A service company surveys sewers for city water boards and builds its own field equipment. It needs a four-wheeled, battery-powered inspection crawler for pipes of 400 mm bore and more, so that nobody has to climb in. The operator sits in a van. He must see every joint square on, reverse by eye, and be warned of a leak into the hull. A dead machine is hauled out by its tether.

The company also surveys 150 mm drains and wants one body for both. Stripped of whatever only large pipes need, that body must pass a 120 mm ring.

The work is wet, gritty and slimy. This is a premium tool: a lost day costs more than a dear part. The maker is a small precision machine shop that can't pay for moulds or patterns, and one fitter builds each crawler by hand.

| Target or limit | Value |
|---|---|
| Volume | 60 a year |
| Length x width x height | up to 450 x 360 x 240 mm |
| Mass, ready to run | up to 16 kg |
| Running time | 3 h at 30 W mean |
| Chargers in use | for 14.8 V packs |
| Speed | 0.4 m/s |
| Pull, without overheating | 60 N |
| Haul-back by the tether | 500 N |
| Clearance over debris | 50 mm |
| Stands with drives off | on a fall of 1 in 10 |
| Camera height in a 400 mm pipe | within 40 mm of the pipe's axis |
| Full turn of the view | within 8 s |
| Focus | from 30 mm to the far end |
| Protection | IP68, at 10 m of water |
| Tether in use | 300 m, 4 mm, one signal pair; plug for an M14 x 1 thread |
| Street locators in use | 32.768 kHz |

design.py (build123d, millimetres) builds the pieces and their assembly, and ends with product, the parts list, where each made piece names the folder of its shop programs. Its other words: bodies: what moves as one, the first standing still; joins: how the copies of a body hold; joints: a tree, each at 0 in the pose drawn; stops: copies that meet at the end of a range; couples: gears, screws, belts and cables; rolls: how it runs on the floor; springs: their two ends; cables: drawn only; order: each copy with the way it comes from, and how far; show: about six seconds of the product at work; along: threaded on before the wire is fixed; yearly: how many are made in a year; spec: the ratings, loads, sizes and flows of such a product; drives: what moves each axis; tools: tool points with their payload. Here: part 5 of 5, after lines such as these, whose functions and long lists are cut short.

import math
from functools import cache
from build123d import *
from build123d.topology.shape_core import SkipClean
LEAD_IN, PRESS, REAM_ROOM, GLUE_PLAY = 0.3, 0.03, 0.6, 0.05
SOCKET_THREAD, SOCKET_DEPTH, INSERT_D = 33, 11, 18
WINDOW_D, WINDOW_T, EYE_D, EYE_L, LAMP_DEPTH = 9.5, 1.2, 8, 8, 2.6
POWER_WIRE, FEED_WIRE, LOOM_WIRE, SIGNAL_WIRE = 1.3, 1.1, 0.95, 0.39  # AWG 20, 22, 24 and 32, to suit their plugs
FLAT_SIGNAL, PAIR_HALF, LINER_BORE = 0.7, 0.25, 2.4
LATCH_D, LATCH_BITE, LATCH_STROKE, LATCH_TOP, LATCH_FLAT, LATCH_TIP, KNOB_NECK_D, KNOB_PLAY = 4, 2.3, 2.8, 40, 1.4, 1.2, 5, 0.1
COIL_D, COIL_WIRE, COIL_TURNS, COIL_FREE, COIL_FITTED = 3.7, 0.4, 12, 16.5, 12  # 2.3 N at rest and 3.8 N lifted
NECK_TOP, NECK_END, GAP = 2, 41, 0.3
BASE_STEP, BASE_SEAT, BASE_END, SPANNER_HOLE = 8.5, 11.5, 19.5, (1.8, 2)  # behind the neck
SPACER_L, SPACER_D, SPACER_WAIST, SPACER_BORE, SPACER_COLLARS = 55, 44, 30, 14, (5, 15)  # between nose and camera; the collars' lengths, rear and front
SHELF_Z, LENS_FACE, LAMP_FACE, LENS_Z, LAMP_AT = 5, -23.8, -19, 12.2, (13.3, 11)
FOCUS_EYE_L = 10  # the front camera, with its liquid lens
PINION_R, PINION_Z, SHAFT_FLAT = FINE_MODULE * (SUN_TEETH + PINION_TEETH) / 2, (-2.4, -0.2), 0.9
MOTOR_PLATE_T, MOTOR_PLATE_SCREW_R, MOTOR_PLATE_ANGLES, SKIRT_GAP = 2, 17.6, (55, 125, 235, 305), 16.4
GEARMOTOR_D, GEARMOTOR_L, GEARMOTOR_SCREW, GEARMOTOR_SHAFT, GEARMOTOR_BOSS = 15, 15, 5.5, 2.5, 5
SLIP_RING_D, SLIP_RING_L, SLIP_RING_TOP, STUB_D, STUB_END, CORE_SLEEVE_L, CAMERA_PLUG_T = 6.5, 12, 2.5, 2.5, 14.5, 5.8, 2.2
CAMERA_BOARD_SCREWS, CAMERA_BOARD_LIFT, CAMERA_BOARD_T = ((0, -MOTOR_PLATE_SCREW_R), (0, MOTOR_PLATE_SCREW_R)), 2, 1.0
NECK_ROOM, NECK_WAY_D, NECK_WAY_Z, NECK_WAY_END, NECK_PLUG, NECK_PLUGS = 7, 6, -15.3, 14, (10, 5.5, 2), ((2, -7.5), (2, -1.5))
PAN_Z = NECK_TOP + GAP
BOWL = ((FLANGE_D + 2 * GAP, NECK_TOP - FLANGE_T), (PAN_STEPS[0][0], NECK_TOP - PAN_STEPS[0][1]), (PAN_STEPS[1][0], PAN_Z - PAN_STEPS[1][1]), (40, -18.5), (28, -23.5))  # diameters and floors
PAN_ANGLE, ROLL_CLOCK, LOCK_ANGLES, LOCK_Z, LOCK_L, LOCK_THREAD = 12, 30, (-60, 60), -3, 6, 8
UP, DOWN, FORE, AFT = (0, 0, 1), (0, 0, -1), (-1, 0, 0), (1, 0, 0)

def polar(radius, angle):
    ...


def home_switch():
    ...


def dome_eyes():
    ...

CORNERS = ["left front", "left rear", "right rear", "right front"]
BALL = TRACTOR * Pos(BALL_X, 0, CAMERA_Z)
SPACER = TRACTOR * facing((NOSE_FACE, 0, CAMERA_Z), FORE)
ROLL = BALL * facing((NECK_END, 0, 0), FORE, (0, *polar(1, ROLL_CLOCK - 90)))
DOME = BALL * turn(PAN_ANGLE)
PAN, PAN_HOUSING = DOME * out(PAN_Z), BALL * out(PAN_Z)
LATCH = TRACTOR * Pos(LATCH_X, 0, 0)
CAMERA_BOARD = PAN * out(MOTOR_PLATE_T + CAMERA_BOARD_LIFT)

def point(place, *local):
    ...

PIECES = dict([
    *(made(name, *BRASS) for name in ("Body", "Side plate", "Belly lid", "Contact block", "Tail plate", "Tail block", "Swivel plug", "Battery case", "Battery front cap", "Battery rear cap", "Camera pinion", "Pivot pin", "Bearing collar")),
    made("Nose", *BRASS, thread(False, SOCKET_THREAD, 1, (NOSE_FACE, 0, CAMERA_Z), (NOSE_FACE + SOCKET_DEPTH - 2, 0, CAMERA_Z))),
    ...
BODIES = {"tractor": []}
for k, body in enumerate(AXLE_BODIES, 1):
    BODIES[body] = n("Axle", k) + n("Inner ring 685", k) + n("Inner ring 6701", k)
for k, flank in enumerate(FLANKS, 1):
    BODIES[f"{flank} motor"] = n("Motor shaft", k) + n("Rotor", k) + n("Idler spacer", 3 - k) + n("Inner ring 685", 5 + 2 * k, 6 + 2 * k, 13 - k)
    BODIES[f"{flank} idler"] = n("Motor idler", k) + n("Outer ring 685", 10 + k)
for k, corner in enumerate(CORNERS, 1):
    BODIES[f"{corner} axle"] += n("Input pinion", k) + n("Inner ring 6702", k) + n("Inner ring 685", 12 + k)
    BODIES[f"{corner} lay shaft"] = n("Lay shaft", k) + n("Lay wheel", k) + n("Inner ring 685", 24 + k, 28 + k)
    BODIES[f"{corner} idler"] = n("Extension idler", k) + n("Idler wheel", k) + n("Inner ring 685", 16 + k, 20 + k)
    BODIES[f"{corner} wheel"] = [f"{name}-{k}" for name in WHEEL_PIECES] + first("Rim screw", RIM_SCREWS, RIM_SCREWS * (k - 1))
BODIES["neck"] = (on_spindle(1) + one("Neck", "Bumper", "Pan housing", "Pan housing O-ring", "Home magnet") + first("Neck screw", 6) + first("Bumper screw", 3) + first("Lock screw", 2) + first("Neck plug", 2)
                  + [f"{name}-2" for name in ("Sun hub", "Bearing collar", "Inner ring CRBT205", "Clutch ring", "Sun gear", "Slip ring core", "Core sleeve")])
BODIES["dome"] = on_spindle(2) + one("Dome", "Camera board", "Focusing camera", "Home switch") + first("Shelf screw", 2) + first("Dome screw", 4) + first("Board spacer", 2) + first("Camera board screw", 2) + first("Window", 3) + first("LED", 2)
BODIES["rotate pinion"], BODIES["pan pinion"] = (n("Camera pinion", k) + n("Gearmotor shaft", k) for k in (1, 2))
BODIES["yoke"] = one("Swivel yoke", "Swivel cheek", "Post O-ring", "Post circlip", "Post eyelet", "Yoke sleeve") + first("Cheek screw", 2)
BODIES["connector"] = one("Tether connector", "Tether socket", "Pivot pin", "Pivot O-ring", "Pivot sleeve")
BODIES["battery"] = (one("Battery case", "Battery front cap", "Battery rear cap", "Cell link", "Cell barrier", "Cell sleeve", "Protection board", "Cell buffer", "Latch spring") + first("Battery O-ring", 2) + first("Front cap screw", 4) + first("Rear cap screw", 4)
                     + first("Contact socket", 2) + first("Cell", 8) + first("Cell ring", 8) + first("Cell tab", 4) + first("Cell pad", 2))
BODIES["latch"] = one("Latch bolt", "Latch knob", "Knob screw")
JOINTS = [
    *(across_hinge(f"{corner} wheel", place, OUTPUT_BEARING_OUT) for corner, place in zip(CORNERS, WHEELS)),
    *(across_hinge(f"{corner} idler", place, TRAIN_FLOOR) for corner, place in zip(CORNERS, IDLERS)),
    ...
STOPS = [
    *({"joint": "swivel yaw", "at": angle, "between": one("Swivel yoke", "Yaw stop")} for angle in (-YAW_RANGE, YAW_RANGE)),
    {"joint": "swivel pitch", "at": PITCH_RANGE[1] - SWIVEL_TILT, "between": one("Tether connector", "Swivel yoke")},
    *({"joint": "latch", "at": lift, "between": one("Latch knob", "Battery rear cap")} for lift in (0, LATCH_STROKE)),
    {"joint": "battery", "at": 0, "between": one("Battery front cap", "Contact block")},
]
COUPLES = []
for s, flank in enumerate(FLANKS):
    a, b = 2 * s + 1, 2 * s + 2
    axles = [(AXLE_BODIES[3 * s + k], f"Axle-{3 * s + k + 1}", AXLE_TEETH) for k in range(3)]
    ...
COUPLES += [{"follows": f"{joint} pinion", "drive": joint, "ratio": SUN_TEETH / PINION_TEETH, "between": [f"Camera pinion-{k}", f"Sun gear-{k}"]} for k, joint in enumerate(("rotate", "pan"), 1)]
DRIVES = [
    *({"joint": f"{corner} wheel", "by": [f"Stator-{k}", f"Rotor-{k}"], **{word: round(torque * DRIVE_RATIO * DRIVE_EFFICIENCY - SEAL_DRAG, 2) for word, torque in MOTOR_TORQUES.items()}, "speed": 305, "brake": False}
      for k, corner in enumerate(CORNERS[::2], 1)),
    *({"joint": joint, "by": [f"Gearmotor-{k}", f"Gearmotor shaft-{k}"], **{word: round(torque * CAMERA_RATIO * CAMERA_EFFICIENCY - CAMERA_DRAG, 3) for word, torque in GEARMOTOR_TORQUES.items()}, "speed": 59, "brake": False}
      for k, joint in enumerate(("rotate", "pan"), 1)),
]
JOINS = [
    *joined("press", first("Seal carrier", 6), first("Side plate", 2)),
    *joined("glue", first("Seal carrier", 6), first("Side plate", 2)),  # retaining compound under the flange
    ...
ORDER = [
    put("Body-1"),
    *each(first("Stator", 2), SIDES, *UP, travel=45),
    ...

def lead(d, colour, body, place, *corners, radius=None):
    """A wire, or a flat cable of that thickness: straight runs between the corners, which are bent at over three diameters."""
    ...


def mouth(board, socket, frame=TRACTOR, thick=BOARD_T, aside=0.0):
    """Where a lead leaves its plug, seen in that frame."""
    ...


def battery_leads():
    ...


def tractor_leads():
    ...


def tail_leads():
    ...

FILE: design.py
def camera_leads():
    room, way_y, core, half = NECK_END - NECK_ROOM + 1.5, -polar(PINION_R, ROLL_CLOCK - 90)[0], PAN_Z - STUB_END, NECK_PLUG[0] / 2
    motor, floor = (BALL.inverse() * ROLL * Pos(PINION_R, 0, NECK_ROOM - 1.5)).position, BOWL[-1][1] + NECK_PLUG[2] / 2
    neck = [lead(FLAT_SIGNAL, "grey", "tractor", ROLL, (0, 0, -STUB_END), (0, 0, CAMERA_PLUG_T - BASE_END)),
            lead(FLAT_SIGNAL, "grey", "tractor", SPACER, (0, 0, BASE_SEAT - BASE_END + CAMERA_PLUG_T), (0, 0, SPACER_L - SOCKET_DEPTH - 2))]
    # The rotate slip ring and the rotate motor each reach the pan slip ring through a plug under the pan unit
    for k, (x, y), start in zip((-1, 1), NECK_PLUGS, (((NECK_END - SLIP_RING_TOP, 0, 0), (room, 0, 0)), (motor - (0, GEARMOTOR_D / 2, 0),))):
        down, up = x + half + 3.5, x - half - 3
        neck.append(lead(FLAT_SIGNAL, "grey", "neck", BALL, *start, (room, way_y + k, NECK_WAY_Z), (down, way_y + k, NECK_WAY_Z), (down, y, floor), (x + half, y, floor)))
        neck.append(lead(FLAT_SIGNAL, "grey", "neck", BALL, (x - half, y, floor), (up, y, floor), (up, y, floor + 5), (0, 0.4 * k, floor + 5), (0, 0.4 * k, core)))
    ring, gearmotor = (mouth(CAMERA_BOARD, socket, PAN, CAMERA_BOARD_T) for socket in ("ring", "gearmotor"))
    dome = [lead(FLAT_SIGNAL, "grey", "dome", PAN, *corners) for corners in (
        ((0, 0, SLIP_RING_TOP), (0, 0, ring.Z), ring),
        (gearmotor, (gearmotor.X, math.sqrt((GEARMOTOR_D / 2)**2 - (PINION_R - gearmotor.X)**2), gearmotor.Z)),
        ((*home_switch(), 0), (*home_switch(), MOTOR_PLATE_T + CAMERA_BOARD_LIFT)))]
    for (x, y, z), depth, pins in zip(dome_eyes(), (LAMP_DEPTH, FOCUS_EYE_L, LAMP_DEPTH), ((-3.6, -2.8), (0,), (2.8, 3.6))):
        for pin in pins:
            start, dy = mouth(CAMERA_BOARD, "eyes", DOME, CAMERA_BOARD_T, pin), pin - sum(pins) / len(pins)
            dome.append(lead(SIGNAL_WIRE, "red" if dy < 0 else "black" if dy else "grey", "dome", DOME, start, start + (3.5, 0, 0), (start.X + 3.5, y + dy, z), (x + LEAD_IN + WINDOW_T + depth, y + dy, z)))
    return neck + dome


# Rails
#   VBAT    14.8 V (12 to 16.8), 2 A mean, 7.7 A peak: 4S2P cells through the protection module; the lower deck contact feeds the main board through its 10 A fuse, the upper one the light pod through the lamp board's 1.5 A fuse
#           Camera, tail board and the drive boards' logic each have a resettable fuse on the main board, and keep their power when the drives are stopped
#   VDRIVE  14.8 V, 2 x 3 A peak: VBAT through the main board's stop switch. The crawler has no stop button: the keyboard's stop key, a lost signal, overcurrent or a flat battery opens it
#   3.3 V   0.15 A, from a regulator on each board
# Loads
#   Drive motors, 2.3 A rated, limited by a shunt to 6 A in the winding and 3 A from the rail, and derated by the winding's thermistor: a three-phase bridge with its gate driver on each drive board, by three phase wires;
#           Hall sensors and thermistor by a flat lead. The crawler pulls 69 N all day, and reaches 0.5 m/s at that load from 13.8 V
#           They have no friction brake. Running, they hold electrically; stopped or in reset, three transistors short their windings, so that the crawler stands on 8 degrees and creeps at 0.02 m/s on 15
#   Drive boards (VDRIVE, ground, VBAT, bus) and tail board (VBAT, ground, bus, video): a lead to each from the main board, along the belly's channel
#   Rear camera, two rear lamps (0.67 A at 12 V, on when reversing), sonde, tether pair (balanced video, with data in its vertical blanking): the tail board, by its harness
#   Rotate and pan gear motors (0.1 A), their encoders, the pan home switch, front camera, two head lamps (0.67 A at 12 V): the camera board, which the main board feeds through the nose socket, the spacer and both slip rings
#           Rotate takes its zero from the camera board's own gravity sensor; the front camera's liquid lens is set over the same I2C bus, by two wires of the camera's lead
#   Four pod lamps, 0.67 A at 12 V: the driver on the lamp board, dimmed by the main board through the deck contacts' third pole
#   Inclinometer, pressure and temperature sensors, current and voltage sensing: on the main board
# Air: the pump screws onto the tether connector; from its valve the air follows the tether's pair through pivot pin and yoke into the tractor
#           The hull is filled to 1.3 bar over ambient, and its sensor reads to 30 bar absolute; the camera is sealed at the works, and is not pumped up
# Leads are drawn straight; those to the belly lid's boards, the end pieces, the pan unit and the battery's cap are 60 mm longer, so that each can be drawn off and unplugged
CABLES = battery_leads() + tractor_leads() + tail_leads() + camera_leads()

product = {
    "name": "Sewer inspection crawler",
    "yearly": 60,
    "pieces": PIECES,
    "bodies": BODIES,
    "joins": JOINS,
    "joints": JOINTS,
    "stops": STOPS,
    "couples": COUPLES,
    "springs": [{"copy": "Latch spring-1", "from": ["latch", point(LATCH, 0, 0, LATCH_TOP)], "to": ["battery", point(LATCH, 0, 0, LATCH_TOP + COIL_FITTED)]}],
    "drives": DRIVES,
    "rolls": {"along": list(FORE), "wheels": [[f"{corner} wheel", f"Tyre-{k}"] for k, corner in enumerate(CORNERS, 1)]},
    "tools": [{"on": "Dome-1", "at": point(DOME, LENS_FACE, 0, LENS_Z), "payload_kg": 0}],
    "cables": CABLES,
    "order": ORDER,
    "show": [
        {"move": {"roll": 260}, "seconds": 1.6},
        {"light": True, "move": {"pan": 75}, "seconds": 0.8},
        {"move": {"rotate": 360}, "seconds": 2, "steady": True},
        {"move": {"pan": -100, "swivel yaw": 40}, "seconds": 1},
        {"move": {"pan": 0, "swivel yaw": 0, "roll": 0}, "seconds": 1.6},
    ],
    "spec": {"grams": 14300, "volts": 14.8, "watts": 30, "ip": 68, "run_hours": 3,
             "loads": [{"on": "Tether connector-1", "newtons": 500, "way": list(AFT)}]},
}
